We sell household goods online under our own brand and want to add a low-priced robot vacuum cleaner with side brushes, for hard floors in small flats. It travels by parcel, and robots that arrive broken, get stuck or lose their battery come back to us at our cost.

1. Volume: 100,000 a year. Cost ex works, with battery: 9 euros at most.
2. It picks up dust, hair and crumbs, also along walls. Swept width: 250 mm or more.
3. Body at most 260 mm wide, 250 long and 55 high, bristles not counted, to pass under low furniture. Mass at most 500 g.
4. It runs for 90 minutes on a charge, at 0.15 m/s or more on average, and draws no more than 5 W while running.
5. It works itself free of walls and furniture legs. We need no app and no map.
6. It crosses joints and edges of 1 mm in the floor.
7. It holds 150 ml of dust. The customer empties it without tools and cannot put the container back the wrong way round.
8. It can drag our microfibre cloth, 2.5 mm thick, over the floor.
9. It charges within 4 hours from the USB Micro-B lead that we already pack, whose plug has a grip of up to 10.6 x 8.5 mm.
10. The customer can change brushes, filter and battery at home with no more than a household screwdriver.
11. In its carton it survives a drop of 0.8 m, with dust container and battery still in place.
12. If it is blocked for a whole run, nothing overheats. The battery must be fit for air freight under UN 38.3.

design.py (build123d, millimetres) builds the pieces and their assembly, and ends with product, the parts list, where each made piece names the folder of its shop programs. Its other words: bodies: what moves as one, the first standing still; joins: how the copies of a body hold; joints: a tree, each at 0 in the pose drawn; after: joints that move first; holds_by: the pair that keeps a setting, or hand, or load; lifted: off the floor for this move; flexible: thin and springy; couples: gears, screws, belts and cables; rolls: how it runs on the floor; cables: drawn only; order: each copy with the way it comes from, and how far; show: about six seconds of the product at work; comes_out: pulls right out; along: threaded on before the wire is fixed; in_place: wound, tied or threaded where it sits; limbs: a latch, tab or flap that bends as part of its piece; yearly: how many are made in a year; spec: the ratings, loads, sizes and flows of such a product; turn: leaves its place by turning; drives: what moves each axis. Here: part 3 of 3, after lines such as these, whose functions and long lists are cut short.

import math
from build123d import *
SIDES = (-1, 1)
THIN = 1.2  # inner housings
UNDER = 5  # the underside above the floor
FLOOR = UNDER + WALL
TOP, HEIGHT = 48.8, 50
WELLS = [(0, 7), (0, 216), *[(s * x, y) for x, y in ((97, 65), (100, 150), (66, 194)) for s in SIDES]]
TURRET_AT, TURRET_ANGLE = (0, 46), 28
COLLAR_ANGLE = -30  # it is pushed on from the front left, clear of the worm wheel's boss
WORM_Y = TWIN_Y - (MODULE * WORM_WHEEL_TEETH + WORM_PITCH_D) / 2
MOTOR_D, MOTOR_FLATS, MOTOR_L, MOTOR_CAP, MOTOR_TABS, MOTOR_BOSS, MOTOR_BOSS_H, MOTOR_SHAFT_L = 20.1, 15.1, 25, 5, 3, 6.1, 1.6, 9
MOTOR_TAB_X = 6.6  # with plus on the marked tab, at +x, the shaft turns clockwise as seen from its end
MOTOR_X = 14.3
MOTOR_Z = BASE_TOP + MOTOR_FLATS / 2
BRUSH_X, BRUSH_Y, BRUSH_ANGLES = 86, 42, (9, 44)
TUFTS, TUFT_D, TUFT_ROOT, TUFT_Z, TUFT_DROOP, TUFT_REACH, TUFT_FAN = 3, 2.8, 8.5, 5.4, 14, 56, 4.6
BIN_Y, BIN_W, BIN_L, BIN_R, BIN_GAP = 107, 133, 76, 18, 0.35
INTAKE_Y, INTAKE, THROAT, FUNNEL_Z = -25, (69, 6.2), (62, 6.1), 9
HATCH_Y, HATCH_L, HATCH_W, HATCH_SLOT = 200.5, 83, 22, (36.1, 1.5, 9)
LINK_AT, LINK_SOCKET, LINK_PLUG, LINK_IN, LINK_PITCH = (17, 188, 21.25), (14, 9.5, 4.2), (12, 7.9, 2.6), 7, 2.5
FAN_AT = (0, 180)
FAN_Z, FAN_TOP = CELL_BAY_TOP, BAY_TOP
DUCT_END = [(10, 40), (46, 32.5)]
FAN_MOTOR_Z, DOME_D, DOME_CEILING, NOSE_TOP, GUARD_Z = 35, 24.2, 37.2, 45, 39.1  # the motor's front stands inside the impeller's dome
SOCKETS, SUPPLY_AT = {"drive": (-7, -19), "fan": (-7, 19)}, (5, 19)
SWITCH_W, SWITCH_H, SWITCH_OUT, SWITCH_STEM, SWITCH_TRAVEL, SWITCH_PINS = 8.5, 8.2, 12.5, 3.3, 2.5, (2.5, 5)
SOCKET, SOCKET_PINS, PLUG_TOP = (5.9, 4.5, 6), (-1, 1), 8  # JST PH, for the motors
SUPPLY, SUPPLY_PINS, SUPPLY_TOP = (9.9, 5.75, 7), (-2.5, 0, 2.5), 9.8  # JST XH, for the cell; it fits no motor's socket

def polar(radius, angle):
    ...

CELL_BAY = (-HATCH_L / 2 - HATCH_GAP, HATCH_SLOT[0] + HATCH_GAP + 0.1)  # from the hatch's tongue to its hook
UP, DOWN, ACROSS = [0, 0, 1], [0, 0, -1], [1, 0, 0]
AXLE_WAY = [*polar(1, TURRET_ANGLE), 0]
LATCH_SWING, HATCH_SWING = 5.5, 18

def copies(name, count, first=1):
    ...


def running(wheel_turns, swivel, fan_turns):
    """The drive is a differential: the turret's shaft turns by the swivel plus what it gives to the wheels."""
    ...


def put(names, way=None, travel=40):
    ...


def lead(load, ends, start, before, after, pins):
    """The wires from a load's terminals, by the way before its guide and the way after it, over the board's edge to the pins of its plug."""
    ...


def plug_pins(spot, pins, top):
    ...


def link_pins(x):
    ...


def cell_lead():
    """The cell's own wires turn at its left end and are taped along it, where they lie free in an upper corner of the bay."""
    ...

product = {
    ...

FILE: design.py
    # Supply rails:
    #   5 V, 0.5 A from the USB socket feeds the charger and its lamp; the charger holds the motors off for as long as it is there.
    #   3.7 V, 0.85 A (2.5 A as both motors start) from the cell, over its lead and a 2 A resettable fuse.
    #   The cell's own protection board cuts at 5 A and ends a run at 2.8 V. Its thermistor, on the lead's white wire, lets it charge from 0 to 45 C.
    # Loads: the button turns on one transistor, which switches both motors and is the only stop.
    #   Each motor takes 0.41 A (0.44 on a full cell) over its lead and a 0.5 A resettable fuse, which trips from 1 A; blocked, a motor draws 1.25 A.
    #   Comparators on the board turn the transistor off when either motor draws over 0.65 A for 5 s.
    #   Red is plus. The motors turn in opposite senses: red goes to the drive motor's marked tab, and to the fan motor's unmarked one.
    #   There are no brakes, encoders or other sensors.
    "cables": [
        *lead("drive", [(MOTOR_X + MOTOR_L + MOTOR_TABS, TURRET_AT[1] + WORM_Y - s * MOTOR_TAB_X, MOTOR_Z) for s in SIDES], ACROSS, [],
              [((76, 79, 29), (0.7, 0.5, 0.5)), ((92, 94, 41), (0.2, 1, 0.1))], plug_pins(SOCKETS["drive"], SOCKET_PINS, PLUG_TOP)),
        *lead("fan", [(-s * MOTOR_TAB_X, FAN_AT[1] - 1, FAN_MOTOR_Z - MOTOR_L - MOTOR_TABS / 2) for s in SIDES], [0, -1, 0], [((20, 160, 11), (1, -0.3, 0.2))],
              [((76, 147, 30), (0.7, -0.4, 0.6)), ((87, 140, 41.5), (1, -0.2, 0.1))], plug_pins(SOCKETS["fan"], SOCKET_PINS, PLUG_TOP)),
        *cell_lead(),
        # The loop before the guide is the slack, 35 mm, on which the in-line socket comes out of the hatch
        *lead("cell", link_pins(LINK_AT[0] + LINK_SOCKET[0]), ACROSS, [((42, 187, 20), (1, 0.1, 0)), ((47, 196, 19), (0, 1, 0)), ((52.5, 202, 19), (1, 0, 0)), ((58, 196, 18), (0, -1, 0))],
              [((70, 154, 31), (0.8, -0.4, 0.5)), ((97, 143, 43), (1, -0.3, 0))], plug_pins(SUPPLY_AT, SUPPLY_PINS, SUPPLY_TOP)),
    ],
    "order": [
        put("Chassis-1"),
        {"group": "turret shaft", "steps": [put("Turret shaft-1"), put("Crown-1", DOWN, 10)]},
        {"group": "pulley shaft", "steps": [put("Pulley shaft-1"), put("Worm wheel-1", UP, 25)]},
        {"group": "drive motor", "steps": [put(["Drive motor-1", "Drive motor shaft-1"]), put("Worm-1", [-1, 0, 0], 12)]},
        *[{"group": f"wheel {k}", "steps": [put(f"Wheel hub-{k}"), put(f"Tyre-{k}", [s * v for v in AXLE_WAY], 8)]} for k, s in zip((1, 2), SIDES)],
        {"group": "axle", "steps": [put("Axle-1"), put("Bevel pinion-1", AXLE_WAY, 24), put("@wheel 1", [-v for v in AXLE_WAY], 8), put("@wheel 2", AXLE_WAY, 8)]},
        {"group": "drive", "steps": [
            put("Gearbox base-1"), put("Turret-1", DOWN, 15), {"put": ["Collar-1"], "path": [[*polar(9, COLLAR_ANGLE - 90), 0], [0, 0, 10]]}, put("@turret shaft", DOWN, 35),
            put("@pulley shaft", UP, 12), put("Turret gear-1", UP, 20), put("@drive motor", UP, 15),
            put("Gearbox cover-1", UP, 20), put(copies("Gearbox screw", 3), UP, 20),
            put("Geared pulley-2", UP, 10), put("Geared pulley-1", UP, 10), put("Idler pin-1", UP, 15),
            put("@axle", DOWN, 18), put("Turret cover-1", DOWN, 22)]},
        put("@drive", UP), put(copies("Drive screw", 3), UP, 30),
        put(copies("Spindle", 2), DOWN, 45), put(copies("Brush pulley", 2), UP, 10), put(copies("Pulley screw", 2), UP, 10),
        {"put": copies("Belt", 2), "in_place": "wound"},  # endless rings, stretched by 6 % over the pulleys' rims
        {"group": "fan motor", "steps": [put(["Fan motor-1", "Fan motor shaft-1"]), put("Fan housing-1", UP, 18), put("Impeller-1", UP, 16)]},
        put("@fan motor", UP, 30), put(copies("Fan screw", 3), UP, 20),
        {"group": "hood", "steps": [put("Fan cover-1"), put("Hood-1", UP, 10), put("Gasket-1", DOWN, 5)]},
        put("@hood", UP, 15), put(copies("Hood screw", 3), UP, 15),
        {"group": "link", "steps": [put("Cell socket-1"), put("Cell plug-1", [-1, 0, 0], 10)]},
        put("Cell pad-1", DOWN), {"put": ["@link"], "path": [[0, 6, 0], [0, 0, -25]]}, put("Cell-1", DOWN, 25),
        {"put": ["Battery hatch-1"], "turn": {"at": [CELL_BAY[0], HATCH_Y, FLOOR], "axis": [0, 1, 0], "angle": HATCH_SWING},
         "path": [[polar(3, HATCH_SWING)[0], 0, -polar(3, HATCH_SWING)[1]], [0, 0, -10]]},
        *[{"group": f"roller {k}", "steps": [put(f"Roller-{k}"), put(f"Roller pin-{k}", ACROSS, 20)]} for k in (1, 2)],
        put("@roller 1", DOWN, 20), put("@roller 2", DOWN, 20),
        {"group": "board", "steps": [put("Board-1"), put(["USB socket-1", "Charge lamp-1", "Supply socket-1", *copies("Socket", 2)], UP, 8), put(["Switch-1", "Switch stem-1"], UP, 8)]},
        put("@board", UP, 20), put(copies("Board screw", 2), UP, 25), put(["Supply plug-1", *copies("Plug", 2)], UP, 8), put("Button-1", UP, 8),
        put("Top shell-1", UP, 30), put(copies("Shell screw", len(WELLS)), DOWN),
        {"group": "lid", "steps": [put("Bin lid-1"), put("Filter-1", DOWN, 8), put("Filter frame-1", DOWN, 8)]},
        {"group": "bin", "steps": [put("Bin-1"), put("Lip-1", DOWN, 5), put("@lid", UP, 8)]},
        put("@bin", DOWN, 35), put(["Front mop strip-1", "Rear mop strip-1"], DOWN, 5),
        *[{"group": f"brush {k + 1}", "steps": [put(f"Brush hub-{k + 1}"), *[
            put(f"Tuft-{k * TUFTS + n + 1}", [*polar(1, angle + 360 * n / TUFTS), -math.tan(math.radians(TUFT_DROOP))], 8) for n in range(TUFTS)]]} for k, angle in enumerate(BRUSH_ANGLES)],
        put("@brush 1", DOWN, 12), put("@brush 2", DOWN, 12), put(copies("Brush screw", 2), DOWN, 12),
    ],
    "show": [
        {"move": {"button": SWITCH_TRAVEL}, "seconds": 0.4},
        {"move": {"button": 1.5, **running(0, -TURRET_ANGLE, 2)}, "seconds": 0.4},
        {"move": running(3, -TURRET_ANGLE, 12), "seconds": 2, "steady": True},
        {"move": running(3, 180 - TURRET_ANGLE, 16), "seconds": 0.8, "steady": True},
        {"move": running(3, 360 - TURRET_ANGLE, 20), "seconds": 0.8, "steady": True},
        {"move": running(5.5, 360 - TURRET_ANGLE, 28), "seconds": 1.7, "steady": True},
    ],
    "spec": {"grams": 450, "size": [None, None, HEIGHT], "volts": 3.7, "watts": 5, "run_hours": 1.5,
             "flows": [{"of": "air", "in": [0, BIN_Y + INTAKE_Y, UNDER + 2], "out": [sum(x for x, y in DUCT_END) / 2, FAN_AT[1] + DUCT_END[1][1] - 2, (FAN_Z + THIN + FAN_TOP) / 2], "bore": 4}]},
}
